**Two-armed wafer transfer robot for tool front ends**

**Who needs it**
- Builders of process and inspection tools, who fit the robot into their own front end.
- It moves 300 mm wafers between four pods and the tool, and swaps a finished wafer for a fresh one in one visit.

**Where it works**
- Four load ports in line at 505 mm pitch. Each pod has 25 slots at 10 mm pitch, the first 794 mm above the mounting face.
- A stage at the middle, with its wafer up to 1,350 mm above the mounting face.
- Wafer centre placed up to 620 mm from the head's turning axis.
- With the arms drawn in, everything stays in a channel 580 mm deep, centred on the line of travel.

**Mounting**
- Pedestal 150 mm high, four M12 bolts on 340 x 210 mm, long side parallel to the pods.
- The pedestal ends 23 mm past one 210 mm row. The pattern's centre lies 40 mm from the pods' middle, away from that end, and 30 mm off the channel's centreline.
- Mass up to 85 kg.

**Performance**
- 0.5 kg at each wafer centre.
- Hand 1,400 mm/s, turning 480 deg/s.
- Repeatability 0.15 mm.

**Cleanliness and safety**
- ISO class 3 air at the wafers; no cables outside.
- Touch only the wafer's edge.
- Wafers stay held, and nothing drops, if power or air fails.

**Supplies**
- Three-phase 200 V, 400 W mean; air at 0.3 to 0.7 MPa; vacuum at -80 kPa.

**Volume and cost**
- 200 a year, at a works cost below US$22,000.
- We have machining, sheet metal, welding and clean assembly. Foundries, plastics moulders and formers, extruders, platers and electronics firms supply us.

## Design

## What four pods ask of the lift

The outer pods stand 1.5 x 505 = 757.5 mm from the middle. The top slot is at 794 + 240 = 1,034 mm, and lifting the wafer clear takes it to about 1,044. The lowest approach is just under 790 and the stage is at 1,350, so the stroke is about 560 mm.

| Way to carry the head | At the brief's limits | Verdict |
|---|---|---|
| Track and lifting column | 1,515 mm of rail plus a carriage. A head 300 tall leaves some 485 mm for a column with 560 of stroke, so it must telescope | Long open guides and a telescoping column |
| Two links folding in a horizontal plane, on a column | Links of at least 379 mm. With the head 400 mm out, the elbow stands sqrt(379² - 200²) = 322 mm out of line | Leaves the channel's 290 |
| Two links folding in a vertical plane | Lift and travel from the same two joints | Chosen |

The shoulder, J1, lies 210 mm above the mounting face, and the lower fork 303.5 above the levelling joint, J3. The top slot of an outer pod therefore puts J3 530.5 above J1 and sqrt(757.5² + 530.5²) = 925 mm away. Two 475 mm links opened to 168 degrees reach 945. Links of 450 would reach 895 and fail.

At J1's lower limit the elbow's underside is at 210 - 475 sin 31.9° - 80 = -121 mm. It dips past the pedestal's end and keeps 29 mm above the floor.

## Torque at six joints

I allow 19 kg for the first link with the elbow drive, 7.5 for the second link, and 18 for wrist, head and arms, plus 1 kg of payload. Both arms run out sideways add about 30 N m, an estimate to be tested.

| Joint | Needed | Rated / peak | Drive |
|---|---|---|---|
| J1 shoulder | 9.81 x (19 x 0.475 + 7.5 x 0.62 + 19 x 0.758) + 30 = 305 N m | 400 / 1,000 | 1 kW, cycloidal 105:1 |
| J2 elbow | 9.81 x (7.5 x 0.24 + 19 x 0.475) + 30 = 136 N m | 167 / 412 | 750 W, cycloidal 105:1 |
| J3 level | 30 N m | 48 / 70 | 100 W, belt 2:1, strain wave 100:1 |
| J4 turn | 15 kg at 0.2 m is 0.6 kg m²; 25 N m reaches 480 deg/s in 0.2 s | 25 / 44 | 150 W, belt 4:3, strain wave 50:1 |
| J5, J6 reach | 1.4 m/s within 0.2 m is 4.9 m/s²; 4.5 kg takes 22 N, or 7 N m at the 0.32 m lever | 12 / 34 | 50 W, belt 2:1, strain wave 50:1 |

J1, J2 and J3 carry weight, so they have spring-applied brakes. The other three turn about vertical axes and have none.

With only the controller and the brake to hold it, one failure could swing the head past J3's travel. An 8 mm pin in the second link's tip therefore runs in a groove milled in the wrist wall, and stops J3 1.5 degrees beyond either end. Peak torque and load together put (70 + 30) / 0.0395 = 2,530 N on the pin, or 50 MPa in shear over 50 mm². It acts 5 mm clear of the link, so bending adds 2,530 x 5 / 50 = 250 MPa, and the 9 mm deep seat bears up to 2,530 / (8 x 9) x (4 + 6 x 5 / 9) = 260 MPa. A356 yields at about 200, so the seat needs a steel insert before release. A blow at full speed adds to this, and is to be worked out and tested.

The reducer outputs centre the links on spigots, and screw grip carries the torque. At J1, eight M10 screws at 30 kN on an 80 mm circle hold 8 x 30,000 x 0.15 x 0.04 = 1,440 N m, above the 1,000 peak. A single dowel clocks each link in a radial slot, so its hole needn't match the bought reducer exactly.

J1's motor stands coaxially behind its reducer, which puts the base cover's end 259 mm from the line of travel. A second bearing, on a trunnion fixed to the near cheek, supports the link. Its inner ring slides, and centres the trunnion before this is screwed down, so only the reducer fixes the axis.

## A straight reach from one motor

A linear slide needs about 480 mm of stroke plus its carriage, which fills the channel and leaves open rails by the wafers. Motors at each elbow and wrist would add weight and height to the arm.

Instead, each arm has two 160 mm links and one motor in the head. A 52-tooth pulley fixed to the head drives a 26-tooth elbow pulley. A 22-tooth pulley fixed to the inner link drives 44 teeth at the wrist. The hand then runs straight for 590 mm.

The shoulders stand 60 mm either side of the centreline. The upper hand is carried round the lower one on a crank and post, with the forks 15 mm apart.

A bump at peak torque puts 17 N m on the elbow. Two 3 mm pins at 8 mm radius take it from the elbow shaft to the outer link: 17 / 0.016 = 1,060 N each, or 150 MPa in single shear over 7.07 mm². Between pulley and shaft it rests on the grip of four M3 screws. Even at class 12.9 and 3.7 kN they hold only 4 x 3,700 x 0.15 x 0.008 = 17.8 N m, which leaves nothing for scatter. Pins fitted after phasing, or a lower torque limit on J5 and J6, must relieve them.

## Entering a 10 mm slot

Two wafers leave 10 - 0.775 = 9.2 mm between them. The fork is 2.5 mm thick and its tip pads rise 3.0 above it, so 3.7 mm remains for sag and error. I estimate 0.9 mm of tip sag with a wafer. Ground shims under the fork set the tips 0.6 up.

The pads' ledges fall 5 degrees, so only the wafer's edge rests. A spring pushes the wafer against the tip posts with 5 N, and air opens the grip. At 0.3 MPa the piston's 43 mm² gives 13 N. Losing air or power leaves the wafer held. Two sensors a hand tell open, held and empty apart.

## What 200 a year pays for

| Pieces | Material | Process and what it asks |
|---|---|---|
| Base, both lift links | A356 | Cored sand casting, then milling; 1 degree of draft on the links, 4 mm fillets, pads where screws go |
| Large covers | ABS | Vacuum forming; 3 mm wall, 1.2 degrees of draft |
| Arm links, wrist, head, hand bases | 6061 | Milling from plate |
| Flanges, neck, housings | 6061 | Turning, then drilling; the neck's stop groove milled |
| Joint pulleys | 7075 | Turning, grooves milled |
| Forks | 7075 sheet | Laser cutting, pockets milled |
| Sheet lids, panel, bright covers | 5052, stainless 304 | Laser cutting, some rolled |
| Elbow and wrist shafts | Stainless 303 | Turning |
| Pads, grip rollers, cable tubes | Acetal | Turning; pads then milled to outline |

The cost aim decides three of these. A first link from solid would start as a 645 x 180 x 59 mm block of 18.5 kg, most of it cut to chips, while a casting comes hollow. Formed covers avoid injection moulds. Left and right arms share the same link pieces.

Motors, reducers, bearings, belts, cylinders and valves are bought.

## Thirteen lines through the joints

Power, signal and air lines, thirteen at J1 and seven at J4, pass the joints on their axes and are clamped on both sides. Tubes fixed to the outputs guard them inside the hollow reducers. A 0.47 m loop in the wrist takes J4's 166 degrees each way. A suction tube ends in the head, where it draws valve exhaust and, through the hollow shoulders, belt dust.

## Building it and getting back in

The J1 reducer waits drawn back in its cheek while the first link is lowered, then slides home. J2, the second link, the wrist and the head follow. Each arm is built at the bench with its belts in place. Its lids are split on the joint axes, so all but the small lid at the elbow close from the sides after the belts are meshed and tensioned.

The J3 belt is fitted and checked through a 134 mm window under the motor cover. With one arm run out, the hand lids lift off without disturbing the wrist.

## Check against the brief

| Target | Verdict |
|---|---|
| Four pods, all slots | Met: 945 mm reach for 925 |
| Stage at 1,350 mm | Met: lower fork reaches 1,458 |
| Wafer centre 620 mm out | Met: 690 |
| Swap in one visit | Met: two hands, each with its own motor and 590 mm stroke |
| 580 mm channel | Met: 259 mm at most from the centreline |
| Pedestal and bolts | Met: four M12 on 340 x 210 mm, centred 40 and 30 mm off as asked; 29 mm under the elbow |
| 85 kg | Met: 74 |
| 0.5 kg a hand | Met on drive torque; fork sag to be tested |
| 1,400 mm/s, 480 deg/s | Met: 0.32 m x 290 deg/s = 1,620 mm/s; 540 deg/s |
| Repeatability, ISO class 3, 400 W mean | To be tested |
| Three-phase 200 V, vacuum | To be tested: the motors are 200 V types and a suction line is built in, but the drivers' cabinet isn't part of this design |
| Air from 0.3 MPa | Met: 13 N opens the grip, with about 6 N to spare over its spring |
| No outside cables, edge contact only | Met: lines run inside links, joints and covers; sloping ledges, posts and a roller meet only the edge |
| Held on power or air loss | Wafers met: 5 N of spring for 0.5 x 4.9 = 2.5 N. Lift not shown: the brakes must hold 305 / 105 = 2.9, 136 / 105 = 1.3 and 30 / 200 = 0.15 N m at the motors, and their ratings are still to be specified; stopping drop to be tested |
| US$22,000 | Not costed; castings, formed covers and shared links serve it, but pieces, bought units and assembly have yet to be priced |

Two collisions stay open. Only the controller can prevent them, so it must lock out both zones before anyone runs the robot:
- Low down on the connector side the elbow stands as high as the arms, so the controller must not run an arm toward it.
- In the lowest 10 mm of lift (25 with J3's levelling trim), between 280 and 570 mm from J1, the lower arm would meet the second link if run toward the pods. The first slot lies above that.

J2's open end has no buffer and relies on the controller and the brake. That I don't accept: one failure could swing the head past its travel and onto someone teaching the robot, so this end needs a mechanical stop before release. The need is missed. When J2 is open the second link lies beyond the first, and only a heel behind J2 could meet a stop, some 80 mm from the axis. There the peak torque alone gives 412 / 0.08 = 5,150 N, and at 300 deg/s the 19 kg at J3 bring 0.5 x 19 x (0.475 x 5.24)² = 59 J. The heel, its seat on the first link and a buffer have to be worked out for that, within the room under the elbow. The model still lacks this stop.

design.py (build123d, millimetres) builds the pieces and their assembly, and ends with product, the parts list, where each made piece names the folder of its shop programs. Its other words: bodies: what moves as one, the first standing still; joins: how the copies of a body hold; joints: a tree, each at 0 in the pose drawn; stops: copies that meet at the end of a range; couples: gears, screws, belts and cables; cables: drawn only; order: each copy with the way it comes from, and how far; show: about six seconds of the product at work; stands: false if it is held, hung or bolted down; mounted: what a wall, door or bench holds; edge: stands at a table's edge; part_of: the larger machine; yearly: how many are made in a year; spec: the ratings, loads, sizes and flows of such a product; drives: what moves each axis; tools: tool points with their payload. Part 1 of 5:

FILE: design.py
"""Six-axis wafer transfer robot: a folding lift, a levelled turning head and two belt-driven arms with edge-grip forks."""

import math
from functools import cache
from itertools import pairwise

from build123d import *


# ---------------------------------------------------------------- axes
J1_HEIGHT, LIFT_LINK, HOME_RISE = 210, 475, 241
SHOULDER_X, SHOULDER_Y, ARM_LINK, WRIST_BACK, REACH_STROKE = 60, -80, 160, 280, 590
MOUNTING_FACE = 20  # the foot bolts go this deep into the pedestal
J3_HEIGHT = MOUNTING_FACE + J1_HEIGHT + HOME_RISE
LIFT_ANGLE = math.degrees(math.asin(HOME_RISE / 2 / LIFT_LINK))
ARM_ANGLE = math.degrees(math.acos(WRIST_BACK / 2 / ARM_LINK))
ARM_SWING = 180 - ARM_ANGLE - math.degrees(math.acos((REACH_STROKE - WRIST_BACK) / 2 / ARM_LINK))
WRIST_Y = SHOULDER_Y + WRIST_BACK

# ---------------------------------------------------------------- general
CAST_DRAFT, CAST_FILLET, PAD_SLOPE = 1, 4, 50
FORM_DRAFT, COVER_WALL, COVER_GAP, LEAD_IN, PILOT_PLAY, SPIGOT_PLAY, PRESS = 1.2, 3, 0.3, 0.5, 0.04, 0.15, 0.02
PITCH = {2: 0.4, 2.5: 0.45, 3: 0.5, 4: 0.7, 5: 0.8, 6: 1, 8: 1.25, 10: 1.5, 12: 1.75}
CLEARANCE = {2: 2.4, 2.5: 2.9, 3: 3.4, 4: 4.5, 5: 5.5, 6: 6.6, 8: 9, 10: 11, 12: 14}
COUNTERBORE = {2.5: 5, 3: 6, 4: 8, 5: 9.5, 6: 11, 8: 14.5}

# ---------------------------------------------------------------- base
# The lift's pieces lie in the plane of the links: x along, y up, z along the joints, toward the broad cover.
FLOOR, FOOT_TOP, FLOOR_TOP, FOOT_RELIEF, FOOT_SEAT = -J1_HEIGHT, -197.5, -195, 3, 26
BASE_LEFT, BASE_RIGHT, BASE_FAR, BASE_NEAR = -233, 153, -92, 152
BOLT_X, BOLT_Z = (-210, 130), (-75, 135)
SLOT_FAR, SLOT_NEAR, BASE_PARTING = -13, 75, 31
FAR_WEB, FAR_RIM, NEAR_WEB, NEAR_RIM, RIM_WIDTH = -23, -43, 84, 95, 12
FAR_CROWN, NEAR_CROWN, HAUNCH, HAUNCH_R, COVER_FOOT = 118, 102, (-138, -30), 95, -194.5
NEAR_FACE, FAR_FACE, COVER_EDGE = 180, -127, 20
NEAR_FALL, FAR_FALL = ((-280, 70), (-140, 17), (0, 0), (100, 18), (200, 76)), ((-280, 62), (-140, 15), (0, 0), (100, 17), (200, 70))
BULGE_R, BULGE_END, LOBE_ANGLE, LOBE_LENGTH, LOBE_WIDTH = 116, -259, 225, 178, 110
SCALLOP_R, SCALLOP_TOP, SCALLOP_IN, SCALLOP_OUT = 26, -128, 20, 6
CAST_GAP, COVER_PAD, COVER_SCREW_IN = 2, (14, 18), 11  # the covers stand this clear of the cast rims, on milled pads
SADDLE_R, SADDLE_WALL, SADDLE_KNEE, STOP_ALONG, STOP_HEIGHT = 112, 9, 118, 135, 15
SADDLE_LEFT, CREST_ALONG, CREST_R, BACK_ARC_Y, BACK_ARC_R = BASE_LEFT + 4.5, 160, 10, -15, 60
SADDLE_COVER_FOOT, SADDLE_COVER_END = -34, 150
J1_STOP_ANGLES = (-33.5, 140)  # the first link meets its buffers at these angles above level
PANEL_X, PANEL_T, PANEL_BOTTOM, PANEL_TOP = -230, 3, -205, -35
PANEL_WEB = 5  # the opening behind the panel leaves this much of the near cheek's web
BATTERY_BOARD_AT, BATTERY_BOARD, BOARD_T = (-135, -2), (76, 64), 1.6
CELL_Y, CELL_PEGS = 17, (23.24, 6)  # Keystone 2460 holder for one AA cell

# ---------------------------------------------------------------- J1 and J2 drives
J1_GEAR = dict(flange=190, pilot=160, pcd=175, bolt=8, front=24, plate=24, rear=15, hub=135, spigot=50, out_pcd=80, out_bolt=10, out_count=8, dowel=(10, 24), dowel_pcd=80, sleeve=35, shaft=22, gap=19, ratio=105)
J2_GEAR = dict(flange=145, pilot=124, pcd=135, bolt=6, front=8, plate=20, rear=30, hub=104, spigot=36, out_pcd=56, out_bolt=8, out_count=8, dowel=(8, 20), dowel_pcd=66, sleeve=30, shaft=19, gap=11, ratio=105)
CASE_BOLTS, SPIGOT_HEIGHT, J1_WASHER, J2_WASHER, GREASE_PLUG = 8, 2.5, (10.5, 20, 2), (8.4, 16, 1.6), (8, 8)
J1_MOTOR = dict(size=130, length=156, pilot=110, step=5, pcd=145, bolt=8, bolts=4, flange=12, shaft=22, reach=45, brake=34, encoder=28, cap=80)
J2_MOTOR = dict(size=80, length=128, pilot=70, step=3, pcd=90, bolt=6, bolts=4, flange=8, shaft=19, reach=35, brake=32, encoder=22, cap=58)
J3_MOTOR = dict(size=40, length=94, pilot=30, step=2.5, pcd=46, bolt=4, bolts=2, flange=5, shaft=8, reach=25, brake=27, encoder=17, cap=38)
J4_MOTOR = {**J3_MOTOR, "length": 80, "brake": 0}
REACH_MOTOR = {**J3_MOTOR, "length": 55, "brake": 0}
J1_BEARING, J3_BEARING, ARM_BEARING, IDLER = (100, 125, 13), (60, 78, 10), (25, 37, 7), (4, 13, 5)
FLOAT, DOWEL, MARK = 1, (4, 12), (3, 1.5)  # a support bearing's end float; a locating dowel; an origin mark
PIN_PLAY, PIN_ROOM = 0.02, 1  # a dowel's play in the hole or slot that slides onto it; its room each way along a slot
J1_SEAL, J2_SEAL, SLEEVE_SEAL = (35, 52, 7), (30, 42, 6), (60, 80, 8)
J2_O_RING, J2_GROOVE, O_RING_LEAD = (121, 2), (6, 2.7), 1  # seals the reducer's case in the link's bore; its groove's place behind the flange, and width

# ---------------------------------------------------------------- first link
LINK1_BACK, LINK1_FRONT, LINK1_HALF, LINK1_HUB, LINK1_ELBOW, LINK1_WALL, LINK1_BLEND = -9, 50, 65, 90, 80, 7, 100
LINK1_PAD, LINK1_RING, LINK1_MOUTH = 7, 38, 118
HOUSING_D, HOUSING_FLANGE, HOUSING_END, TRUNNION_FLANGE = 176, 58, 69, 103
LINK1_LID_AT, LINK1_LID, LID_T, LID_RECESS, LID_RIM = 280, (160, 104), 2, 4, 13
POST_X, POST_SIZE, POST_BORE, J2_CABLE_X = 267, (46, 52), 28, 383
NOSE_ANGLE, NOSE_SEAT, NOSE_ASIDE = 30, 30.5, 15  # the post's nose holds its buffer square to the folded second link
DRUM_R, DRUM_STEP, DRUM_END_R, DRUM_END, BUMP_LENGTH, BUMP_WIDTH, BUMP_END = 77, -88, 63, -153, 108, 62, -141
CARRIER_BACK, CARRIER_FLOOR, CARRIER_RIM, CARRIER_WALL = 113, 119, 130, 8
SIDE_RIM, SIDE_SHOULDER, SIDE_FACE, SIDE_R, SIDE_FACE_R, SIDE_LENGTH, SIDE_HALF = 120, 153, 180, 57, 34, 243, 41

# ---------------------------------------------------------------- second link
LINK2_BACK, LINK2_FRONT, LINK2_ELBOW, LINK2_WAIST, LINK2_TIP, LINK2_WALL = 52, 108, 64, 52, 48, 6
LINK2_TIP_BOSS, LINK2_PAD, LINK2_RING = 113, 64, 100
LINK1_GATE, LINK2_GATE = 0.5 - LINK1_HUB, LIFT_LINK + LINK2_TIP - 1  # flats where the runners are milled off
SEAL_HOUSING_D, SEAL_HOUSING_FACE, SEAL_HOUSING_PILOT = 118, 111, 88
LINK2_LID_AT, LINK2_LID = 140, (120, 80)
RIB_X, RIB_Y, DUCT_Y = (228, 404), (21, 26), 34.5  # a cast rib parts the harness from the J3 pulleys and belt
J3_OUTPUT, J3_MOTOR_FACE, HOOD_END, HOOD_SIZE, HOOD_OFFSET = 45, 58, -41, (76, 62), -5
# About the J3 motor, x toward J3: its plate slides in a recess, and the cover's flange closes a window over the pulley and both spans
MOTOR_PLATE, PLATE_SLIDE, PLATE_NOTCH, RECESS_X, RAIL_T = (72, 44, 5), (-1.5, 4), 20, (-38.5, 54), 7
BELT_WINDOW, JACK_BAR, JACK_X, JACK_RISE, JACK_SCREW, HOOD_FOOT_X, HOOD_FOOT_WIDTH = (-46, 13, 88, 20), (8, 8), 46, 3.5, 30, (-55, 100), 72

# ---------------------------------------------------------------- hollow strain wave reducer, size 17, for J3 to J6
WAVE_RATIOS, WAVE_BODY, WAVE_FLANGE, WAVE_OUTPUT, WAVE_SHAFT, WAVE_BORE = (100, 50, 50, 50), 62, 74, 46, 25, 18.5
WAVE_SEAT, WAVE_BACK, WAVE_PULLEY, WAVE_END, WAVE_PCD, WAVE_OUT_PCD, WAVE_BOLTS = -17, -25, -27, -36, 68, 36, 6
TUBE_D, TUBE_BORE, TUBE_FLANGE, TUBE_SEAT = 17, 15, 26, 2
# Toothed belts and their grooves, ISO 13050 H3M and H5M: pitch, pitch line offset, groove diameter, groove depth, back, width, flank angle, tip radius
BELT_3M, BELT_5M = (3, 0.38, 1.9, 1.25, 1.2, 6, 12, 0.3), (5, 0.57, 3.2, 2.15, 1.7, 9, 6, 0.48)
INPUT_TEETH, MOTOR_TEETH, TURN_TEETH, HUB_TEETH, ELBOW_TEETH, FIXED_TEETH, WRIST_TEETH = 40, 20, 30, 52, 26, 22, 44
J3_CENTRES, J4_CENTRES, REACH_MOTOR_AT = 205.3, 65.8, (30, 71)  # belts 501, 237 and 399 long
BELT_PLAY = 1.6  # a reach motor slides this far on its M3 screws to tension its belt

# ---------------------------------------------------------------- wrist, heights above J3
WRIST_HALF, WRIST_ROUND, WRIST_BOTTOM, WRIST_TOP, DECK_T, WRIST_FLOOR_T, SKIN_T = 59, 42, -51, 94, 14, 6, 1
WALL_BACK, WALL_FRONT, BRIDGE_HALF, BRIDGE_BOTTOM, BRIDGE_TOP = 38, 49, 30, 69, 89
BRIDGE_RELIEF = (18, 11.5)  # lets the second link rise 32 degrees above level
PLATE_BACK, PLATE_FRONT, PLATE_R, PLATE_CHIN, PLATE_EDGE, CAP_D, CAP_FLANGE, CAP_FACE = 114, 127, 58, 68, 2, 106, 132, 143
J4_OUTPUT = WRIST_TOP - DECK_T - WAVE_SEAT
J4_MOTOR_FACE, BRACKET = J4_OUTPUT - 50, (72, 42)
J4_STOP_R, J4_STOP_PIN, J4_STOP_ARC, J4_STOP_RISE = 50, (8, 16), (-123, 211), 6  # a pin in the deck runs in a groove under the neck
J3_STOP_R, J3_STOP_PIN, J3_STOP_ARC, J3_STOP_RISE = 39.5, (8, 16), (38.9, 212.7), 7  # a pin in the second link's tip runs in a groove in the wrist wall

# ---------------------------------------------------------------- head, heights above J3
NECK_D, NECK_TOP_D, NECK_BOTTOM, NECK_WEB, NECK_BORE = 118, 133, 95, 104, 96
PAN_BOTTOM, PAN_FLOOR, PLATE_BOTTOM, PLATE_TOP, MOTOR_HOOD_TOP, MOTOR_HOOD_WALL = 141, 149, 167, 178, 237, 2.5
HUB_D, HUB_FOOT, HUB_PILOT, HUB_CLOCK, SHOULDER_OUTPUT = 84, 4, 80, 8, 200
HEAD_BOARD_AT, HEAD_BOARD, SPACER_H, VALVE_AT = (0, 27), (60, 22), 4, (62, 71)

# ---------------------------------------------------------------- arms, heights above each link's underside
INNER_Z, INNER_T, INNER_CEILING, INNER_BELT, OUTER_Z, OUTER_T, OUTER_CEILING, OUTER_BELT = 209, 32, 19, 4, 244, 29, 22, 7
SHOULDER_R, ELBOW_R, WRIST_R, ARM_LID_T, ARM_EDGE = 59, 38, 42, 1.5, 1.5
SHOULDER_CAP_D, SHOULDER_CAP_T, SHOULDER_RING, ELBOW_CAP_D, ELBOW_CAP_T, ELBOW_CUP, SHAFT_BORE = 110, 2, (112, 6), 66, 3, (72, 14), 8
BUSH_SEAT = SHAFT_BORE - 0.1  # grips the cable bush
ELBOW_BUSH, WRIST_BUSH, HAND_BUSH, SEAM = 58, 31, 8, 0.2  # the cable bushes' lengths; the gap where two lids or half rings meet
REACH_STOP_R, REACH_STOP_ARC, REACH_STOP_RISE = 34.8, (110, 250), 5  # a dowel in the hub runs in a groove in the inner link
SHOULDER_SHAFT_TOP, ELBOW_SEAT, ELBOW_WEB, ELBOW_NECK, COLLAR_D, BEARING_BOSS = 21, 17, (21, 25), 22, 28.5, 54
ELBOW_PILOT, PULLEY_BOSS, PULLEY_RIM = 3, (56, 2), 6  # the depth of the shaft's seat; the boss that deepens the fixed pulley's seat; that pulley's flange
LABYRINTH, LABYRINTH_LIP, LABYRINTH_LIFT = 0.3, 60, 0.5  # at the wrists: the gap a side, the lip round the retainer, the gap over and under it
TENSION_X, TENSION_PITCH, TENSION_BLOCK, INNER_IDLER_Y, OUTER_IDLER_Y = 88, 28, (54, 9, 6, 4.5), 16.7, 13
ROLLER_D, ROLLER_FLANGE, TAKE_UP, BACK_OFF = 32, (35, 0.8), 3.5, 2  # the idler's travel takes up 2.9 of belt
# Nylon clips hold a hand's air tube and sensor cable against the links' ceilings, clear of belts and pulleys
LINE_D, CLIP_WAY, CLIP_WIDTH, CLIP_BAND, CLIP_FOOT, CLIP_T = 2, (5, 1.9), 6, 1, 6.5, 2.5
INNER_CLIP_X, INNER_LINE_Y, OUTER_LINE_Y = (52, 110), 12, 17.5

# ---------------------------------------------------------------- hands, heights above J3, in the head's plan
HAND_HALF, HAND_NOSE, HAND_LEDGE, HAND_T, HAND_LID_T, HAND_WALL, STRIP_T = 46, 72, 56, 17.5, 1.5, 7, 1
HAND_FLOOR, SHIM = 2, (31, 15, 0.8)  # a shim lies between the fork and each ledge
COLLAR_Z, COLLAR_OUTSIDE, FLANGE_D, FLANGE_BOTTOM, FLANGE_TOP, CRANK_BOTTOM, CRANK_TOP, LOWER_HAND, UPPER_HAND = 275, 78, 50, 276.5, 280, 277, 287, 289, 310.5
LOWER_FORK, UPPER_FORK, FORK_T, FORK_TIP, TINE, FORK_EAR = 303.5, 318.5, 2.5, -232, (76, 95), (61.5, 48.5)
CRANK_END, CRANK_POST, CRANK_FRONT, POST_WAY = -195, -162, 140, (-175, 162)
WAFER_Y, WAFER_R, GRIP_STROKE, PUSHER, PAD = -100, 150, 5, (28, 16, 8.5), (16, 22)  # a SEMI M1 wafer, 300 across
GRIP_CLOSED = 3  # the spring holds the wafer here; with no wafer the pusher runs on to the end of its stroke
# A pad's half section about its post: a ledge that falls 5 degrees under the wafer, an undercut of 10 degrees, a lead-in
PAD_SECTION = [(0, 0), (39, 0), (39, 0.8), (24, 0.8), (7.6, 1.5), (8, 2.6), (6.4, 3.6), (0, 3.6)]
PAD_POST, TIP_POCKET, REAR_POCKET, REAR_PAD_X = 4, 0.6, 0.35, 28
GRIP_ROLLER = [(3.1, 0.05), (7.4, 0.05), (8, 2), (6.4, 2.95), (3.1, 2.95)]  # undercut and led in like the posts
ROD_RISE, TONGUE, ROLLER_Y, FLAG_X, FLAG_PIN, FLAG_SEAT = 9.5, (-5, -1.5), -13, 11, 40, 7
SENSOR_SIZE, SENSOR_RISE, SENSOR_TRIPS = (13.4, 4, 7.5), 4, (1.5, 4)  # the flags clear the two beams at these strokes
LOWER_ROD, UPPER_ROD = LOWER_HAND + ROD_RISE, UPPER_HAND + ROD_RISE
HAND_WAY, COLLAR_PIN = 10, (3, 16)  # the lines' way up into a hand; the dowels through the wrist collar
CYLINDER_LENGTH, TUBE_FITTING, THROTTLE, THROTTLE_Y = 22, (5.5, 9), (26, 6), 146  # the push-in fitting and the speed controller behind each cylinder


# ================================================================ sketches and features
def polar(r, angle, at=(0, 0)):
    return (at[0] + r * math.cos(math.radians(angle)), at[1] + r * math.sin(math.radians(angle)))


def wrap(circles, grow=0.0):
    """The outline that runs anticlockwise round circles (x, y, r); r < 0 is a hollow curve. grow offsets it."""
    discs = [(Vector(x, y), r + grow) for x, y, r in circles]
    spans = []
    for (a, ra), (b, rb) in pairwise(discs + discs[:1]):
        heading = math.atan2((b - a).Y, (b - a).X) + math.asin((ra - rb) / (b - a).length)
        out = Vector(math.sin(heading), -math.cos(heading))
        spans.append((a + out * ra, b + out * rb))
    edges = []
    for (start, end), (following, _) in pairwise(spans + spans[:1]):
        edges.append(Edge.make_line(start, end))
        if (following - end).length > 1e-6:
            edges.append(Edge.make_tangent_arc(end, end - start, following))
    return Face(Wire(edges))


def corners(points):
    """The circles that round the corners (x, y, r) of an anticlockwise polygon."""
    out = []
    for before, (x, y, r), after in zip(points[-1:] + points, points, points[1:] + points[:1]):
        u, v = ((Vector(*p[:2]) - Vector(x, y)).normalized() for p in (before, after))
        centre = Vector(x, y) + (u + v) * (r / abs(u.cross(v).Z))
        out.append((centre.X, centre.Y, math.copysign(r, v.cross(u).Z)))
    return out


def outline(points, grow=0.0):
    return wrap(corners(points), grow)


def both_sides(points):
    """A polygon that is symmetric about y, from its right half."""
    return points + [(-x, y, r) for x, y, r in reversed(points)]


def oblong(size, r, at=(0, 0), grow=0.0):
    return outline([(at[0] + i * size[0] / 2, at[1] + j * size[1] / 2, r) for i, j in ((-1, -1), (1, -1), (1, 1), (-1, 1))], grow)


def disc(d, at=(0, 0)):
    return Face(Wire.make_circle(d / 2, Plane(origin=(*at, 0))))


def arc_slot(r, angles, width):
    with BuildSketch() as slot:
        SlotArc(Edge.make_circle(r, start_angle=angles[0], end_angle=angles[1]), width)
    return slot.sketch.face()


def slab(face, z0, z1, mode=Mode.ADD, draft=0, plane=Plane.XY):
    """Extrudes a sketch from z0 to z1; draft narrows it on the way."""
    placed = plane.offset(z0).location * face
    return extrude(placed if z1 > z0 else -placed, amount=abs(z1 - z0), taper=draft, mode=mode)


def cut(face, z0, z1, plane=Plane.XY):
    slab(face, z0, z1, Mode.SUBTRACT, plane=plane)


def turned(profile, edge=LEAD_IN, at=(0, 0), mode=Mode.ADD):
    """Revolves a half section of (diameter, z) points; its outside corners are chamfered by edge, or by a point's third number."""
    points = [Vector(p[0] / 2, p[1]) for p in profile]
    hand = sum(a.cross(b).Z for a, b in pairwise(points + points[:1]))
    section = []
    for before, here, after, given in zip(points[-1:] + points, points, points[1:] + points[:1], profile):
        u, v = before - here, after - here
        size = given[2] if len(given) > 2 else min(edge, 0.4 * u.length, 0.4 * v.length)
        square = here.X > 0 and v.cross(u).Z * hand > 0 and abs(u.dot(v)) < 1e-9
        section += [here + u.normalized() * size, here + v.normalized() * size] if square and size else [here]
    face = Face(Wire.make_polygon([(at[0] + p.X, at[1], p.Y) for p in section]))
    return revolve(face, Axis((*at, 0), (0, 0, 1)), mode=mode)


def seat(d, mouth, floor, at=(0, 0), lead=LEAD_IN):
    """A bore with a lead-in at its mouth."""
    way = math.copysign(lead, floor - mouth)
    turned([(0, mouth), (d + 2 * lead, mouth), (d, mouth + way), (d, floor), (0, floor)], 0, at, Mode.SUBTRACT)


def pin_slot_plan(d, at, grow=0.0):
    return wrap([(at[0] + along, at[1], (d + PIN_PLAY) / 2) for along in (-PIN_ROOM, PIN_ROOM)], grow)


def pin_slot(d, at, mouth, floor):
    """A slot along x, with a lead-in. It points at the pilot or dowel that centres the piece, so its own pin only clocks it."""
    cut(pin_slot_plan(d, at), mouth, floor)
    slab(pin_slot_plan(d, at, LEAD_IN), mouth, mouth + math.copysign(LEAD_IN, floor - mouth), Mode.SUBTRACT, 45)


def rim_edges(part, z):
    return [e for e in part.edges() if all(abs((e @ t).Z - z) < 1e-4 for t in (0, 0.5, 1))]


def rounded_slab(face, z0, z1, r, draft=0):
    """A drafted block whose far edge is rounded."""
    with BuildPart() as block:
        slab(face, z0, z1, draft=draft)
        fillet(rim_edges(block, z1), r)
    return block.part


# A spot is the place of a screw's head or a hole's mouth; its z points out of the work.
def spots(points, z, down=False):
    return [Location((x, y, z), (180 * down, 0, 0)) for x, y in points]


def bolt_circle(pcd, count, z, start=0, at=(0, 0), down=False):
    return spots([polar(pcd / 2, start + 360 * k / count, at) for k in range(count)], z, down)


def facing(point, way):
    return Location(Plane(origin=point, z_dir=way))


def deeper(places, depth):
    return [p * Pos(0, 0, -depth) for p in places]


def within(frame, places):
    return [frame * p for p in places]


def radial(angle, r, z, at=(0, 0), lean=0):
    """A spot on a skirt, r from a centre; lean is the skirt's draft."""
    return facing((*polar(r, angle, at), z), (*polar(1, angle), math.tan(math.radians(lean))))


HOLE_TABLE = []  # every drilled hole, as it is modelled


def plain(places, d, depth, over=0.0, kind="drill", **more):
    with Locations(*deeper(places, -over)):
        Cylinder(d / 2, depth + over, align=(Align.CENTER, Align.CENTER, Align.MAX), mode=Mode.SUBTRACT)
    HOLE_TABLE.extend(dict(kind=kind, place=p, d=d, depth=depth, **more) for p in places)


def tapped(places, m, depth, through=False, over=0.0, pitch=None):
    pitch = pitch or PITCH[m]
    plain(places, m, depth, over, "tap", pitch=pitch, through=through)
    if not through:
        plain(places, m - pitch, depth + 2 * pitch, kind="core")


def reamed(places, d, depth, through=False):
    plain(places, d, depth, kind="ream", through=through)


def clear(places, m, grip, sunk=0.0, over=0.0):
    """Clearance holes under the screw heads, with counterbores if these are sunk."""
    plain(deeper(places, -sunk), CLEARANCE[m], grip + sunk, over, through=True)
    if sunk:
        plain(deeper(places, -sunk), COUNTERBORE[m], sunk, over, "counterbore")


def countersunk(places, m, grip):
    clear(places, m, grip)
    with Locations(*places):
        Cone(0.5, 1.12 * m, 1.12 * m - 0.5, align=(Align.CENTER, Align.CENTER, Align.MAX), mode=Mode.SUBTRACT)
    HOLE_TABLE.extend(dict(kind="countersink", place=p, d=2.24 * m, depth=1.12 * m) for p in places)


def tip_d(teeth, belt):
    return round(teeth * belt[0] / math.pi - 2 * belt[1], 2)


def groove_centre(teeth, belt):
    return tip_d(teeth, belt) / 2 - belt[3] + belt[2] / 2


def tip_round(teeth, belt):
    """Where the centre of a tooth's tip radius lies: how far from the axis, and how many degrees beside the groove."""
    r, flank = tip_d(teeth, belt) / 2 - belt[7], math.radians(belt[6])
    return r, math.degrees(flank + math.asin((belt[2] / 2 + belt[7] - groove_centre(teeth, belt) * math.sin(flank)) / r))


BLANK = 0.2  # a toothed rim is drawn this much over its tips, and the tooth form is cut from it


def grooves(teeth, belt, z0, z1):
    """The HTD form: a round bottom, flared flanks and rounded tips."""
    r, beside = tip_round(teeth, belt)
    groove = ((r, -beside, belt[7]), (groove_centre(teeth, belt), 0, -belt[2] / 2), (r, beside, belt[7]))
    form = wrap([(*polar(out, 360 * k / teeth + angle), size) for k in range(teeth) for out, angle, size in groove])
    cut(disc(tip_d(teeth, belt) + 2) - form, z0, z1)


FLIP = Rot(180, 0, 0)
ACROSS = Plane(origin=(0, 0, 0), x_dir=(0, 0, 1), z_dir=(-1, 0, 0))  # sketch in (z, y), depth toward -x
UPRIGHT = Plane(origin=(0, 0, 0), x_dir=(1, 0, 0), z_dir=(0, -1, 0))  # sketch in (x, z), depth toward -y
SLOPE = math.tan(math.radians(FORM_DRAFT))


# ================================================================ base
def cheek_circles(crown, foot=COVER_FOOT, corner=7):
    """The side outline of a cheek's cover."""
    return [(BASE_LEFT + corner, foot + corner, corner), (BASE_RIGHT - corner, foot + corner, corner), (0, 0, crown), (*HAUNCH, HAUNCH_R)]


def flank_angle(crown):
    """The direction in which a cheek's sloping end faces."""
    x, y, r = cheek_circles(crown)[1]
    return math.degrees(math.atan2(y, x) + math.acos((crown - r) / math.hypot(x, y)))


def long_cheek(crown):
    """The same outline, run on below the floor."""
    angle, drop, r = flank_angle(crown), 300, 40
    low = polar(drop, angle - 90, polar(crown - r, angle))
    return [(BASE_LEFT + r, low[1], r), (*low, r), (0, 0, crown), (*HAUNCH, HAUNCH_R)]


def on_saddle(side, along, under=0):
    """A point this far along the first link and under the land on which its lower (0) or upper (1) buffer stands."""
    angle = J1_STOP_ANGLES[side]
    return polar(along, angle, polar(LINK1_HALF + STOP_HEIGHT + under, angle + 180 * side - 90))


def cheek_screws(crown, rim, out):
    z, lean, inset = rim + COVER_SCREW_IN * out, FORM_DRAFT * out, COVER_SCREW_IN * SLOPE
    return [radial(48, crown - inset, z, lean=lean), radial(165, HAUNCH_R - inset, z, HAUNCH, lean), radial(flank_angle(crown), crown - inset, z, polar(200, flank_angle(crown) - 90), lean)]


FOOT_BOLTS = [facing((x, FOOT_TOP, z), (0, 1, 0)) for x in BOLT_X for z in BOLT_Z]
NEAR_COVER_SCREWS, FAR_COVER_SCREWS = cheek_screws(NEAR_CROWN, SLOT_NEAR, 1), cheek_screws(FAR_CROWN, SLOT_FAR, -1)
STOP_Z = (LINK1_BACK + LINK1_FRONT) / 2
J1_STOPS = [facing((*on_saddle(side, STOP_ALONG), STOP_Z), (*polar(1, angle + 90 - 180 * side), 0)) for side, angle in enumerate(J1_STOP_ANGLES)]
SADDLE_COVER_SCREWS = [facing((*on_saddle(1, (CREST_ALONG + SADDLE_COVER_END) / 2, -SKIN_T), BASE_PARTING), (*polar(1, J1_STOP_ANGLES[1] - 90), 0)),
                       facing((SADDLE_LEFT - SKIN_T, (SADDLE_COVER_FOOT + BACK_ARC_Y) / 2, BASE_PARTING), (-1, 0, 0))]
J1_ZERO_R, J1_ZERO_PIN = 108, 5  # a pin through the far cheek enters the first link at home
J1_SEAT = LINK1_BACK - J1_GEAR["front"]
J1_CASE_BACK = J1_SEAT - J1_GEAR["plate"]
J1_MOTOR_FACE = J1_CASE_BACK - J1_GEAR["rear"] - J1_GEAR["gap"]
J1_CASE_SCREWS = bolt_circle(J1_GEAR["pcd"], CASE_BOLTS, J1_MOTOR_FACE + 4, 22.5, down=True)
TRUNNION_SCREWS, TRUNNION_PILOT, TRUNNION_BOSS, J1_BOSS = bolt_circle(120, 6, TRUNNION_FLANGE, 30), 105, 138, 193
PANEL = ACROSS.offset(-PANEL_X).location  # the panel's inner face
PANEL_SCREWS = spots([(u, v) for u in (FAR_RIM + 6, NEAR_RIM - 6) for v in (PANEL_BOTTOM + 8, (PANEL_BOTTOM + PANEL_TOP) / 2, PANEL_TOP - 8)], PANEL_T)
# MIL-C-5015 box receptacles, shells 28 and 20: flange, hole pitch, barrel, back
BIG_SOCKET, SMALL_SOCKET = (50.8, 39.7, 44.4, 41), (38.1, 29.4, 31.8, 29)
POWER_SOCKET_AT, SIGNAL_SOCKETS_AT, FITTINGS_AT, EARTH_AT = (-5, -166), [(-5, -109), (43, -109)], [(38, -152), (64, -152)], (51, -178)
BATTERY_BOARD_HOLES = [(i * (BATTERY_BOARD[0] / 2 - 5), j * (BATTERY_BOARD[1] / 2 - 5)) for i in (-1, 1) for j in (-1, 1)]
BATTERY_BOARD_SCREWS = within(Pos(*BATTERY_BOARD_AT), spots(BATTERY_BOARD_HOLES, NEAR_RIM + BOARD_T))
# DIN 3016 cushioned clamps on spacers; each is a little narrower than its bundle
CLAMP_RISE, CLAMP_FOOT, CLAMP_SPACER, CLAMP_BAND, CLAMP_CUSHION, CLAMP_BORES = 18, 18, 10, (12, 0.8), 1.5, (14, 13, 12)
CLAMP_T = CLAMP_SPACER + 2 * CLAMP_BAND[1]
BASE_CLAMP = Pos(-57, -57, NEAR_RIM) * Rot(0, 0, 45)
CLAMP_SCREW = Pos(0, CLAMP_FOOT, CLAMP_T)
CHEEK_WINDOW = [(-186, -160, 24), (-85, -166, 18), (-190, -70, 20)]


def socket_screws(kind, at):
    return bolt_circle(kind[1] * math.sqrt(2), 4, PANEL_T + 3, 45, at)


SOCKET_SCREWS = socket_screws(BIG_SOCKET, POWER_SOCKET_AT) + [s for at in SIGNAL_SOCKETS_AT for s in socket_screws(SMALL_SOCKET, at)]


def saddle_valley(wall):
    """From the lower buffer's land round the link's hub to the upper one's."""
    return [(*on_saddle(0, SADDLE_KNEE, 20), 20 - wall), (0, 0, -SADDLE_R - wall), (*on_saddle(1, SADDLE_KNEE, 20), 20 - wall)]


def saddle_back():
    """From the upper buffer's land over the crest and down to the panel."""
    return [(*on_saddle(1, CREST_ALONG, CREST_R), CREST_R), (SADDLE_LEFT + BACK_ARC_R, BACK_ARC_Y, BACK_ARC_R)]


def saddle_face(grow=0.0):
    low, toe = FLOOR + 6, on_saddle(0, 200, 5)
    return wrap([(SADDLE_LEFT, low, 0), (toe[0] + 12, low, 0), (*toe, 5), *saddle_valley(0), *saddle_back()], grow)


def tunnel_face():
    left, toe = PANEL_X + RIM_WIDTH, on_saddle(0, 180, SADDLE_WALL + 6)
    return wrap([(left + 8, FLOOR_TOP + 8, 8), (toe[0], FLOOR_TOP + 6, 6), (*toe, 6), *saddle_valley(SADDLE_WALL), (*on_saddle(1, 150, SADDLE_WALL + 6), 6), (left + 30, -12, 30)])


def beside_screw(screw):
    """A frame in the links' plane at a cover screw's head, with x pointing outward."""
    way = Plane(screw).z_dir
    return Pos(screw.position.X, screw.position.Y) * Rot(0, 0, math.degrees(math.atan2(way.Y, way.X)))


def pad_stock(screw, crown):
    """What is milled off a cover screw's pad."""
    return beside_screw(screw) * oblong((60, 37), 0, (15, 0)) - wrap(long_cheek(crown), -COVER_WALL - COVER_GAP - COVER_SCREW_IN * SLOPE)


def cheek(crown, rim, web, back, boss, boss_end, screws):
    """One cheek: a web inside a rim, with a boss on the axis and a pad for each cover screw."""
    with BuildPart() as part:
        slab(wrap(long_cheek(crown), -COVER_WALL - CAST_GAP), rim, back, draft=FORM_DRAFT)
        cut(oblong((900, 400), 0, (0, FLOOR + 6 - 200)), -200, 200)
        for screw in screws:
            slab(beside_screw(screw) * oblong((10, COVER_PAD[0]), 2, (-6, 0)), rim, rim + math.copysign(COVER_PAD[1], back - rim), draft=FORM_DRAFT)
        add(rounded_slab(wrap(cheek_circles(crown, FLOOR_TOP - 14.3, 24), -COVER_WALL - COVER_GAP - RIM_WIDTH), back, web, CAST_FILLET, 2), mode=Mode.SUBTRACT)
        slab(disc(boss), (rim + web) / 2, boss_end, draft=2)
    return part.part


@cache
def base_casting():
    """The base frame as it is cast, without its machining stock."""
    fall = [math.tan(math.radians(CAST_DRAFT)) * abs(z - BASE_PARTING) for z in (BASE_FAR, BASE_NEAR)]
    with BuildPart() as frame:
        # floor plate, drafted from the parting
        slab(outline([(BASE_FAR, FLOOR, 0), (BASE_NEAR, FLOOR, 0), (BASE_NEAR, FLOOR_TOP - fall[1], 0), (BASE_PARTING, FLOOR_TOP, 0), (BASE_FAR, FLOOR_TOP - fall[0], 0)]), -BASE_RIGHT - 2, -PANEL_X, plane=ACROSS)
        slab(outline([(PANEL_X, BASE_FAR, 6), (BASE_RIGHT + 1 - fall[0], BASE_FAR, 6), (BASE_RIGHT + 1, BASE_PARTING, 0), (BASE_RIGHT + 1 - fall[1], BASE_NEAR, 6), (PANEL_X, BASE_NEAR, 6)]), 0, -FLOOR, Mode.INTERSECT, plane=UPRIGHT)
        add(cheek(FAR_CROWN, SLOT_FAR, FAR_WEB, FAR_RIM, J1_BOSS, J1_SEAT, FAR_COVER_SCREWS))
        add(cheek(NEAR_CROWN, SLOT_NEAR, NEAR_WEB, NEAR_RIM, TRUNNION_BOSS, NEAR_RIM, NEAR_COVER_SCREWS))
        slab(saddle_face(), SLOT_FAR, SLOT_NEAR)
        slab(oblong((RIM_WIDTH, PANEL_TOP - FLOOR - 2), 0, (PANEL_X + RIM_WIDTH / 2, (PANEL_TOP + FLOOR + 2) / 2)), FAR_RIM, NEAR_RIM)
        for place in BATTERY_BOARD_SCREWS + [BASE_CLAMP * CLAMP_SCREW]:
            slab(disc(14, tuple(place.position)[:2]), NEAR_WEB - 1, NEAR_RIM, draft=2)
        cut(tunnel_face(), SLOT_FAR, SLOT_NEAR)
        cut(wrap(CHEEK_WINDOW), FAR_WEB - 1, NEAR_WEB + 1)
    return frame.part


def panel_opening():
    far, near = FAR_RIM + RIM_WIDTH, NEAR_WEB - PANEL_WEB
    return oblong((near - far, 118), 10, ((near + far) / 2, -133))


def foot_seat(x):
    return oblong((70, 30), 12, (x + math.copysign(8, x), FOOT_TOP + 15))


def foot_relief():
    return oblong((BOLT_X[1] - BOLT_X[0] - 60, 400), 0, (sum(BOLT_X) / 2, 0))


@cache
def make_base_frame():
    with BuildPart() as frame:
        add(base_casting())
        seat(J1_GEAR["pilot"] + PILOT_PLAY, J1_SEAT, SLOT_FAR)
        seat(TRUNNION_PILOT, NEAR_RIM, SLOT_NEAR)
        cut(panel_opening(), -PANEL_X, -PANEL_X - 32, ACROSS)
        cut(foot_relief(), -FLOOR, -FLOOR - FOOT_RELIEF, UPRIGHT)
        for x in BOLT_X:  # the washers' seats, which end under the covers
            for edge, z in zip((BASE_FAR, BASE_NEAR), BOLT_Z):
                cut(foot_seat(x), edge, z - math.copysign(FOOT_SEAT, z))
        for screws, crown, slot, rim in ((FAR_COVER_SCREWS, FAR_CROWN, SLOT_FAR, FAR_RIM), (NEAR_COVER_SCREWS, NEAR_CROWN, SLOT_NEAR, NEAR_RIM)):
            for screw in screws:
                cut(pad_stock(screw, crown), slot, rim)
        clear(FOOT_BOLTS, 12, FOOT_TOP - FLOOR)
        reamed(spots([polar(J1_ZERO_R, LIFT_ANGLE)], FAR_RIM, True), J1_ZERO_PIN, SLOT_FAR - FAR_RIM, True)
        tapped(deeper(J1_CASE_SCREWS, J1_SEAT - J1_MOTOR_FACE - 4), 8, SLOT_FAR - J1_SEAT, True)
        tapped(deeper(TRUNNION_SCREWS, TRUNNION_FLANGE - NEAR_RIM), 6, 14)
        tapped(deeper(BATTERY_BOARD_SCREWS, BOARD_T), 3, 8)
        tapped(deeper([BASE_CLAMP * CLAMP_SCREW], CLAMP_T), 4, 8)
        tapped(within(PANEL, deeper(PANEL_SCREWS, PANEL_T)), 4, 8)
        tapped(deeper(NEAR_COVER_SCREWS + FAR_COVER_SCREWS, COVER_WALL + COVER_GAP), 4, 8, over=0.3)
        tapped(J1_STOPS, 6, SADDLE_WALL, True)
        tapped(deeper(SADDLE_COVER_SCREWS, SKIN_T), 3, 6)
    return frame.part


@cache
def make_saddle_cover():
    """A bright strip over the frame's back, from the panel to the crest between the cheeks."""
    inner, outer = SADDLE_LEFT + 20, SADDLE_LEFT - 20
    span = [(outer, SADDLE_COVER_FOOT), (inner, SADDLE_COVER_FOOT), on_saddle(1, SADDLE_COVER_END, 5), on_saddle(1, SADDLE_COVER_END, -30), (outer, BACK_ARC_R)]
    with BuildPart() as cover:
        slab(saddle_face(SKIN_T) - saddle_face(), SLOT_FAR + 1, SLOT_NEAR - 1)
        slab(Face(Wire.make_polygon(span)), SLOT_FAR, SLOT_NEAR, Mode.INTERSECT)
        clear(SADDLE_COVER_SCREWS, 3, SKIN_T)
    return cover.part


def cheek_shell(crown, rim, face, fall, wall, past):
    """A cheek's cover as a solid, or with wall the room in it, which runs past the rim."""
    out = math.copysign(1, face - rim)
    start = rim - out * past
    with BuildPart() as shell:
        slab(wrap(long_cheek(crown), past * SLOPE - wall), start, face + out, draft=FORM_DRAFT)
        # the face is crowned in plan
        crest = Edge.make_spline([Vector(x, face - out * drop) for x, drop in fall])
        line = [crest @ (k / 6) + (crest % (k / 6)).cross(Vector(0, 0, out * wall)) for k in range(7)]
        with BuildSketch(UPRIGHT):
            with BuildLine():
                Spline(*line)
                Polyline(line[0], (line[0].X, start - out), (line[-1].X, start - out), line[-1])
            make_face()
        extrude(amount=500, both=True, mode=Mode.INTERSECT)
        fillet([e for e in shell.edges() if min(abs((e @ t).Z - start) for t in (0, 1)) > 1], COVER_EDGE - wall)
        for x in BOLT_X:  # scallops round the foot bolts
            x += math.copysign(SCALLOP_OUT, x)
            floor = BOLT_Z[out > 0] - out * (SCALLOP_IN + wall)
            arch = wrap([(x, FLOOR - 40, SCALLOP_R + 3), (x, SCALLOP_TOP - SCALLOP_R, SCALLOP_R + 3)], wall)
            whole, scallop = shell.part, rounded_slab(arch, floor + out * (90 + wall), floor, SCALLOP_R - 4 + wall, 2)
            add(scallop, mode=Mode.SUBTRACT)
            fillet(new_edges(whole, scallop, combined=shell.part), 5 - wall)
        bottom = Plane(origin=(0, COVER_FOOT + wall, rim), z_dir=(0, 1, -out * SLOPE))
        split(bisect_by=bottom)
        fillet([e for e in shell.edges() if abs(bottom.to_local_coords(e @ 0.5).Z) < 1e-3 and abs((e @ 0.5).Z - start) > 1e-3], 4 - wall)
    return shell.part


def cheek_notch():
    """Where a cover's skirt gives way to the floor plate and the connector panel."""
    left, right, sill, jamb = BASE_LEFT - 30, BASE_RIGHT + 30, COVER_FOOT + 6, BASE_LEFT + 14
    return outline([(left, FLOOR - 20, 0), (right, FLOOR - 20, 0), (right, sill, 0), (jamb, sill, 0), (jamb, PANEL_TOP + CAST_GAP, 0), (left, PANEL_TOP + CAST_GAP, 0)])


@cache
def broad_cover_body(wall=0, past=0):
    return cheek_shell(NEAR_CROWN, SLOT_NEAR, NEAR_FACE, NEAR_FALL, wall, past)


@cache
def make_broad_cover():
    with BuildPart() as cover:
        add(broad_cover_body())
        add(broad_cover_body(COVER_WALL, 4), mode=Mode.SUBTRACT)
        split(bisect_by=Plane.XY.offset(SLOT_NEAR + COVER_GAP))
        cut(cheek_notch(), SLOT_NEAR, NEAR_RIM + 1)
        clear(NEAR_COVER_SCREWS, 4, COVER_WALL + 0.5, over=1)
    return cover.part


def drum(r, start, end, flat, fall, edge, wall):
    """A drafted drum toward -z whose end is flat in the middle and falls away to a rounded edge."""
    tip = r - abs(end + fall - start) * SLOPE
    with BuildPart() as part:
        with BuildSketch(UPRIGHT):
            add(outline(both_sides([(flat, end, 40), (tip, end + fall, edge), (r, start, 4)]), -wall))
            split(bisect_by=Plane.YZ)
        revolve(axis=Axis.Z)
    return part.part


@cache
def bulged_cover_body(wall=0, past=0):
    start = FAR_FACE + 66
    with BuildPart() as body:
        add(cheek_shell(FAR_CROWN, SLOT_FAR, FAR_FACE, FAR_FALL, wall, past))
        add(drum(BULGE_R - 0.5, start, BULGE_END, 60, 13, 12, wall))
        lobe = Rot(0, 0, LOBE_ANGLE) * oblong((LOBE_LENGTH - 30, LOBE_WIDTH + 6), 16, (LOBE_LENGTH / 2 + 18, 0), -wall)
        add(rounded_slab(lobe, start, BULGE_END + 2 + wall, 12 - wall, FORM_DRAFT))
    return body.part


@cache
def make_bulged_cover():
    with BuildPart() as cover:
        add(bulged_cover_body())
        add(bulged_cover_body(COVER_WALL, 4), mode=Mode.SUBTRACT)
        split(bisect_by=Plane.XY.offset(SLOT_FAR - COVER_GAP), keep=Keep.BOTTOM)
        cut(cheek_notch(), SLOT_FAR, FAR_RIM - 1)
        clear(FAR_COVER_SCREWS, 4, COVER_WALL + 0.5, over=1)
    return cover.part


@cache
def make_connector_panel():
    with BuildPart() as panel:
        slab(oblong((NEAR_RIM - FAR_RIM, PANEL_TOP - PANEL_BOTTOM), 3, ((NEAR_RIM + FAR_RIM) / 2, (PANEL_TOP + PANEL_BOTTOM) / 2)), 0, PANEL_T)
        for d, at in [(BIG_SOCKET[3] + 0.5, POWER_SOCKET_AT), *((SMALL_SOCKET[3] + 0.5, p) for p in SIGNAL_SOCKETS_AT), *((12.3, p) for p in FITTINGS_AT)]:
            cut(disc(d, at), 0, PANEL_T)
        clear(PANEL_SCREWS, 4, PANEL_T)
        tapped(deeper(SOCKET_SCREWS, 3), 3, PANEL_T, True)
        tapped(spots([EARTH_AT], PANEL_T), 4, PANEL_T, True)
    return panel.part


def motor_screws(motor):
    """In the motor's own frame: flange face at z = 0, shaft toward +z."""
    return bolt_circle(motor["pcd"], motor["bolts"], -motor["flange"], 45, down=True)


J1_MOTOR_AT = Pos(0, 0, J1_MOTOR_FACE) * Rot(0, 0, LOBE_ANGLE)
J1_GREASE_PORTS = bolt_circle(146, 2, J1_MOTOR_FACE, LOBE_ANGLE + 90, down=True)  # inlet below, outlet above


@cache
def make_j1_motor_flange():
    gear, motor, back = J1_GEAR, J1_MOTOR, J1_MOTOR_FACE
    floor, step = J1_CASE_BACK - gear["rear"] - 1, back + motor["step"] + 1
    with BuildPart() as flange:
        turned([(gear["flange"], back), (gear["flange"], J1_CASE_BACK), (gear["pilot"] + PILOT_PLAY, J1_CASE_BACK), (gear["pilot"] + PILOT_PLAY, floor), (J1_SEAL[1], floor),
                (J1_SEAL[1], floor - J1_SEAL[2]), (J1_SEAL[1] - 8, floor - J1_SEAL[2]), (J1_SEAL[1] - 8, step), (motor["pilot"] + PILOT_PLAY, step), (motor["pilot"] + PILOT_PLAY, back)])
        plain(deeper(J1_CASE_SCREWS, -4), 14, 4, kind="counterbore")
        clear(J1_CASE_SCREWS, 8, J1_CASE_BACK - back - 4)
        tapped(within(J1_MOTOR_AT, deeper(motor_screws(motor), motor["flange"])), 8, 11.5)
        tapped(J1_GREASE_PORTS, GREASE_PLUG[0], floor - back, True, pitch=1)
    return flange.part


@cache
def make_j1_trunnion():
    # The reducer's bearings fix the axis: the inner ring centres the trunnion before this is screwed down, slides on it and stands clear of its shoulder.
    bore, seat_d, nose, shoulder = J1_BEARING[0] - 14, J1_BEARING[0] - PRESS, HOUSING_END - J1_BEARING[2] - FLOAT, HOUSING_END + 2 * FLOAT
    with BuildPart() as trunnion:
        turned([(bore, nose, 2), (seat_d, nose), (seat_d, shoulder), (TRUNNION_PILOT - SPIGOT_PLAY, shoulder), (TRUNNION_PILOT - SPIGOT_PLAY, NEAR_RIM), (134, NEAR_RIM), (134, TRUNNION_FLANGE), (bore, TRUNNION_FLANGE, 2)])
        clear(TRUNNION_SCREWS, 6, TRUNNION_FLANGE - NEAR_RIM)
    return trunnion.part


# ================================================================ first link, from J1 along x to J2
def gear_dowel(gear):
    """The output's spigot centres a link, this dowel clocks it, and the screws' grip carries the torque."""
    return gear["dowel_pcd"] / 2, 0


AT_J2 = (LIFT_LINK, 0)
J1_OUTPUT_SCREWS = bolt_circle(J1_GEAR["out_pcd"], J1_GEAR["out_count"], LINK1_PAD, 22.5)
HOUSING_SCREWS = bolt_circle(156, 8, HOUSING_FLANGE, 22.5)
J2_CASE_FRONT = LINK2_BACK - J2_GEAR["front"]
J2_SEAT = J2_CASE_FRONT - J2_GEAR["plate"]
J2_MOTOR_FACE = J2_SEAT - J2_GEAR["rear"] - J2_GEAR["gap"]
J2_CASE_SCREWS = bolt_circle(J2_GEAR["pcd"], CASE_BOLTS, J2_CASE_FRONT, 22.5)  # these and the next four lie about J2
J2_FLANGE_SCREWS = bolt_circle(134, 4, J2_MOTOR_FACE, 45, down=True)
J2_MOTOR_AT = Pos(0, 0, J2_MOTOR_FACE) * Rot(0, 0, 180)
J2_GREASE_PORTS = bolt_circle(94, 2, J2_MOTOR_FACE, 90, down=True)
DRUM_SCREWS = [radial(a, DRUM_R - 4.5 * SLOPE, LINK1_BACK - 4.5, lean=-FORM_DRAFT) for a in (0, 120, 240)]

POST_SCREWS = spots([(POST_X + i * (POST_SIZE[0] / 2 - 7), j * (POST_SIZE[1] / 2 - 7)) for i in (-1, 1) for j in (-1, 1)], CARRIER_FLOOR)
ZERO_PIN_HOLE, ZERO_JIG_HOLE, ZERO_MARK_HOLE = (radial(angle, LINK1_ELBOW, z, AT_J2) for angle, z in ((70, 32), (70, 3), (0, 42)))  # for the jig that zeroes J2
POST_DOWELS = [(0, -20), (0, 20)]  # about the post; they keep the elbow sleeve on the axis
J2_STOP = Pos(POST_X, 0) * Rot(0, 0, -NOSE_ANGLE) * facing((-NOSE_ASIDE, NOSE_SEAT, (LINK2_BACK + LINK2_FRONT) / 2), (0, 1, 0))
LINK1_CLAMP = Pos(LINK1_LID_AT - 56, 0, LINK1_RING - 2) * FLIP


def lid_screws(at, size, back):
    return spots([(at + i * (size[0] / 2 - 7), j * (size[1] / 2 - 6)) for i in (-1, 0, 1) for j in (-1, 1)], back + LID_RECESS - LID_T, True)


LINK1_LID_SCREWS = lid_screws(LINK1_LID_AT, LINK1_LID, LINK1_BACK)


def link1_circles():
    reach = LINK1_HALF + LINK1_BLEND
    hub, elbow = (math.ceil(math.sqrt((r + LINK1_BLEND) ** 2 - reach ** 2)) + 1 for r in (LINK1_HUB, LINK1_ELBOW))
    return [(0, 0, LINK1_HUB), (hub, -reach, -LINK1_BLEND), (LIFT_LINK - elbow, -reach, -LINK1_BLEND), (*AT_J2, LINK1_ELBOW), (LIFT_LINK - elbow, reach, -LINK1_BLEND), (hub, reach, -LINK1_BLEND)]


def link_body(face, back, front):
    """A link's outside: parted where the back edge's radius begins."""
    with BuildPart() as body:
        slab(face, back, front, draft=CAST_DRAFT)
        fillet(rim_edges(body, back) + rim_edges(body, front), CAST_FILLET)
    return body.part


def hollow(face, z0, z1):
    with BuildPart() as room:
        slab(face, z0, z1)
        fillet(rim_edges(room, z0) + rim_edges(room, z1), CAST_FILLET)
    return room.part


def pad(face, root, top):
    """A thickening on a cored wall, with sloping sides."""
    slab(face, top, root, Mode.SUBTRACT, -PAD_SLOPE)


def lid_window(at, size):
    return oblong((size[0] - 2 * LID_RIM, size[1] - 2 * LID_RIM), 10, (at, 0))


@cache
def link1_outside():
    return link_body(wrap(link1_circles(), 0.4), LINK1_BACK, LINK1_FRONT)


@cache
def link1_room():
    circles, low, high = link1_circles(), LINK1_BACK + LINK1_WALL, LINK1_FRONT - LINK1_WALL
    end = [(LIFT_LINK - 78, -46, 12 + LINK1_WALL), (*AT_J2, LINK1_WALL - 77), (LIFT_LINK - 78, 46, 12 + LINK1_WALL)]
    with BuildPart() as room:
        add(hollow(wrap(circles[:2] + end + circles[5:], -LINK1_WALL), low, high))
        pad(disc(112), low - 1, LINK1_PAD)
        pad(disc(176), high + 1, LINK1_RING)
        pad(oblong(POST_SIZE, 8, (POST_X, 0)), high + 1, LINK1_RING)
        pad(oblong(LINK1_LID, 10, (LINK1_LID_AT, 0), -2), low - 1, LINK1_BACK + 11)
        pad(oblong((14, 36), 6, (LINK1_CLAMP.position.X, -8)), high + 1, LINK1_CLAMP.position.Z)
        slab(lid_window(LINK1_LID_AT, LINK1_LID), LINK1_BACK - 1, low + 8)
    return room.part


@cache
def make_first_link():
    with BuildPart() as link:
        add(link1_outside())
        add(link1_room(), mode=Mode.SUBTRACT)
        split(bisect_by=Plane.YZ.offset(LINK1_GATE))
        seat(J1_GEAR["spigot"] + PILOT_PLAY, LINK1_BACK, LINK1_PAD)
        seat(LINK1_MOUTH + PILOT_PLAY, LINK1_FRONT, LINK1_RING)
        seat(J2_GEAR["flange"] + 3, LINK1_FRONT, J2_SEAT, AT_J2)
        seat(J2_GEAR["pilot"] + PILOT_PLAY, J2_SEAT, LINK1_BACK, AT_J2, O_RING_LEAD)
        seat(POST_BORE, LINK1_FRONT, LINK1_RING, (POST_X, 0))
        seat(16, LINK1_BACK, LINK1_BACK + LINK1_WALL + 4, (J2_CABLE_X, 0))
        cut(oblong(LINK1_LID, 8, (LINK1_LID_AT, 0), 0.5), LINK1_BACK, LINK1_BACK + LID_RECESS)
        clear(J1_OUTPUT_SCREWS, 10, LINK1_PAD - LINK1_BACK)
        pin_slot(J1_GEAR["dowel"][0], gear_dowel(J1_GEAR), LINK1_BACK, LINK1_PAD)
        reamed(spots([(J1_ZERO_R, 0)], LINK1_BACK, True), J1_ZERO_PIN, LINK1_WALL, True)
        reamed(within(Pos(POST_X, 0), spots(POST_DOWELS, LINK1_FRONT)), DOWEL[0] - PRESS, DOWEL[1] / 2)
        tapped(deeper(HOUSING_SCREWS, HOUSING_FLANGE - LINK1_FRONT), 6, LINK1_FRONT - LINK1_RING, True)
        tapped(within(Pos(*AT_J2), deeper(J2_CASE_SCREWS, J2_GEAR["plate"])), 6, 17)
        tapped(within(Pos(*AT_J2), deeper(J2_FLANGE_SCREWS, LINK1_BACK - J2_MOTOR_FACE)), 5, 14)
        tapped(deeper(POST_SCREWS, CARRIER_FLOOR - LINK1_FRONT), 5, LINK1_FRONT - LINK1_RING, True)
        tapped(deeper(LINK1_LID_SCREWS, LID_T), 3, 11 - LID_RECESS, True)
        tapped(deeper([LINK1_CLAMP * CLAMP_SCREW], CLAMP_T), 4, 8)
        plain([ZERO_PIN_HOLE], 10, 7, through=True)
        tapped([ZERO_JIG_HOLE], 5, 6, over=0.5)
        tapped([ZERO_MARK_HOLE], 4, 6.5, True)
    return link.part


def link_lid(at, size, back):
    with BuildPart() as lid:
        slab(oblong(size, 8), 0, LID_T)
        clear(within(Pos(-at, 0, LID_T - LID_RECESS - back), lid_screws(at, size, back)), 3, LID_T)
    return lid.part


@cache
def make_first_link_lid():
    return link_lid(LINK1_LID_AT, LINK1_LID, LINK1_BACK)


@cache
def make_j1_bearing_housing():
    pilot, ring, bore = LINK1_MOUTH - PILOT_PLAY, HOUSING_END - J1_BEARING[2], LINK1_MOUTH - 8
    with BuildPart() as housing:
        turned([(bore, LINK1_FRONT - 4), (pilot, LINK1_FRONT - 4), (pilot, LINK1_FRONT), (HOUSING_D, LINK1_FRONT), (HOUSING_D, HOUSING_FLANGE, 1.5), (140, HOUSING_FLANGE), (140, HOUSING_END), (J1_BEARING[1] - 2 * PRESS, HOUSING_END),
                (J1_BEARING[1] - 2 * PRESS, ring), (J1_BEARING[1] - 6, ring), (J1_BEARING[1] - 6, ring - 2), (bore, ring - 2)])
        clear(HOUSING_SCREWS, 6, HOUSING_FLANGE - LINK1_FRONT)
    return housing.part


@cache
def make_j2_motor_flange():
    motor, back, pilot, nose = J2_MOTOR, J2_MOTOR_FACE, J2_GEAR["pilot"] - PILOT_PLAY, LINK1_BACK + 2.5
    rim, step = 2 * (DRUM_R - COVER_WALL - COVER_GAP), back + motor["step"] + 0.5
    with BuildPart() as flange:
        turned([(rim, back), (rim, LINK1_BACK), (pilot, LINK1_BACK), (pilot, nose), (J2_SEAL[1], nose), (J2_SEAL[1], nose - J2_SEAL[2]), (J2_SEAL[1] - 6, nose - J2_SEAL[2]),
                (J2_SEAL[1] - 6, step), (motor["pilot"] + PILOT_PLAY, step), (motor["pilot"] + PILOT_PLAY, back)])
        clear(J2_FLANGE_SCREWS, 5, LINK1_BACK - back)
        tapped(within(J2_MOTOR_AT, deeper(motor_screws(motor), motor["flange"])), 6, nose - back, True)
        tapped(deeper(DRUM_SCREWS, COVER_WALL + 0.2), 3, 7, over=0.3)
        tapped(J2_GREASE_PORTS, GREASE_PLUG[0], nose - back, True, pitch=1)
    return flange.part


@cache
def drum_cover_body(wall=0, past=0):
    start = LINK1_BACK + past
    with BuildPart() as body:
        add(rounded_slab(disc(2 * (DRUM_R - wall + past * SLOPE)), start, DRUM_STEP + wall, 9 - wall, FORM_DRAFT))
        add(drum(DRUM_END_R, DRUM_STEP + 20, DRUM_END, 42, 5, 10, wall))
        with BuildPart() as bump:  # over the motor's plugs
            slab(oblong((BUMP_LENGTH - 20, BUMP_WIDTH), 10, (-BUMP_LENGTH / 2 - 10, 0), past * SLOPE - wall), start, BUMP_END + wall, draft=FORM_DRAFT)
            ramp = Plane(origin=(-BUMP_LENGTH, 0, DRUM_STEP + 4), z_dir=(1, 0, 1)).offset(wall)
            split(bisect_by=ramp)
            fillet([e for e in bump.edges() if abs(ramp.to_local_coords(e @ 0.5).Z) < 1e-3 and (e @ 0.5).Z > BUMP_END + wall + 1], 7 - wall)
    return body.part


@cache
def make_drum_cover():
    with BuildPart() as cover:
        add(drum_cover_body())
        add(drum_cover_body(COVER_WALL, 4), mode=Mode.SUBTRACT)
        split(bisect_by=Plane.XY.offset(LINK1_BACK - COVER_GAP), keep=Keep.BOTTOM)
        clear(DRUM_SCREWS, 3, COVER_WALL + 0.2, over=1)
    return cover.part
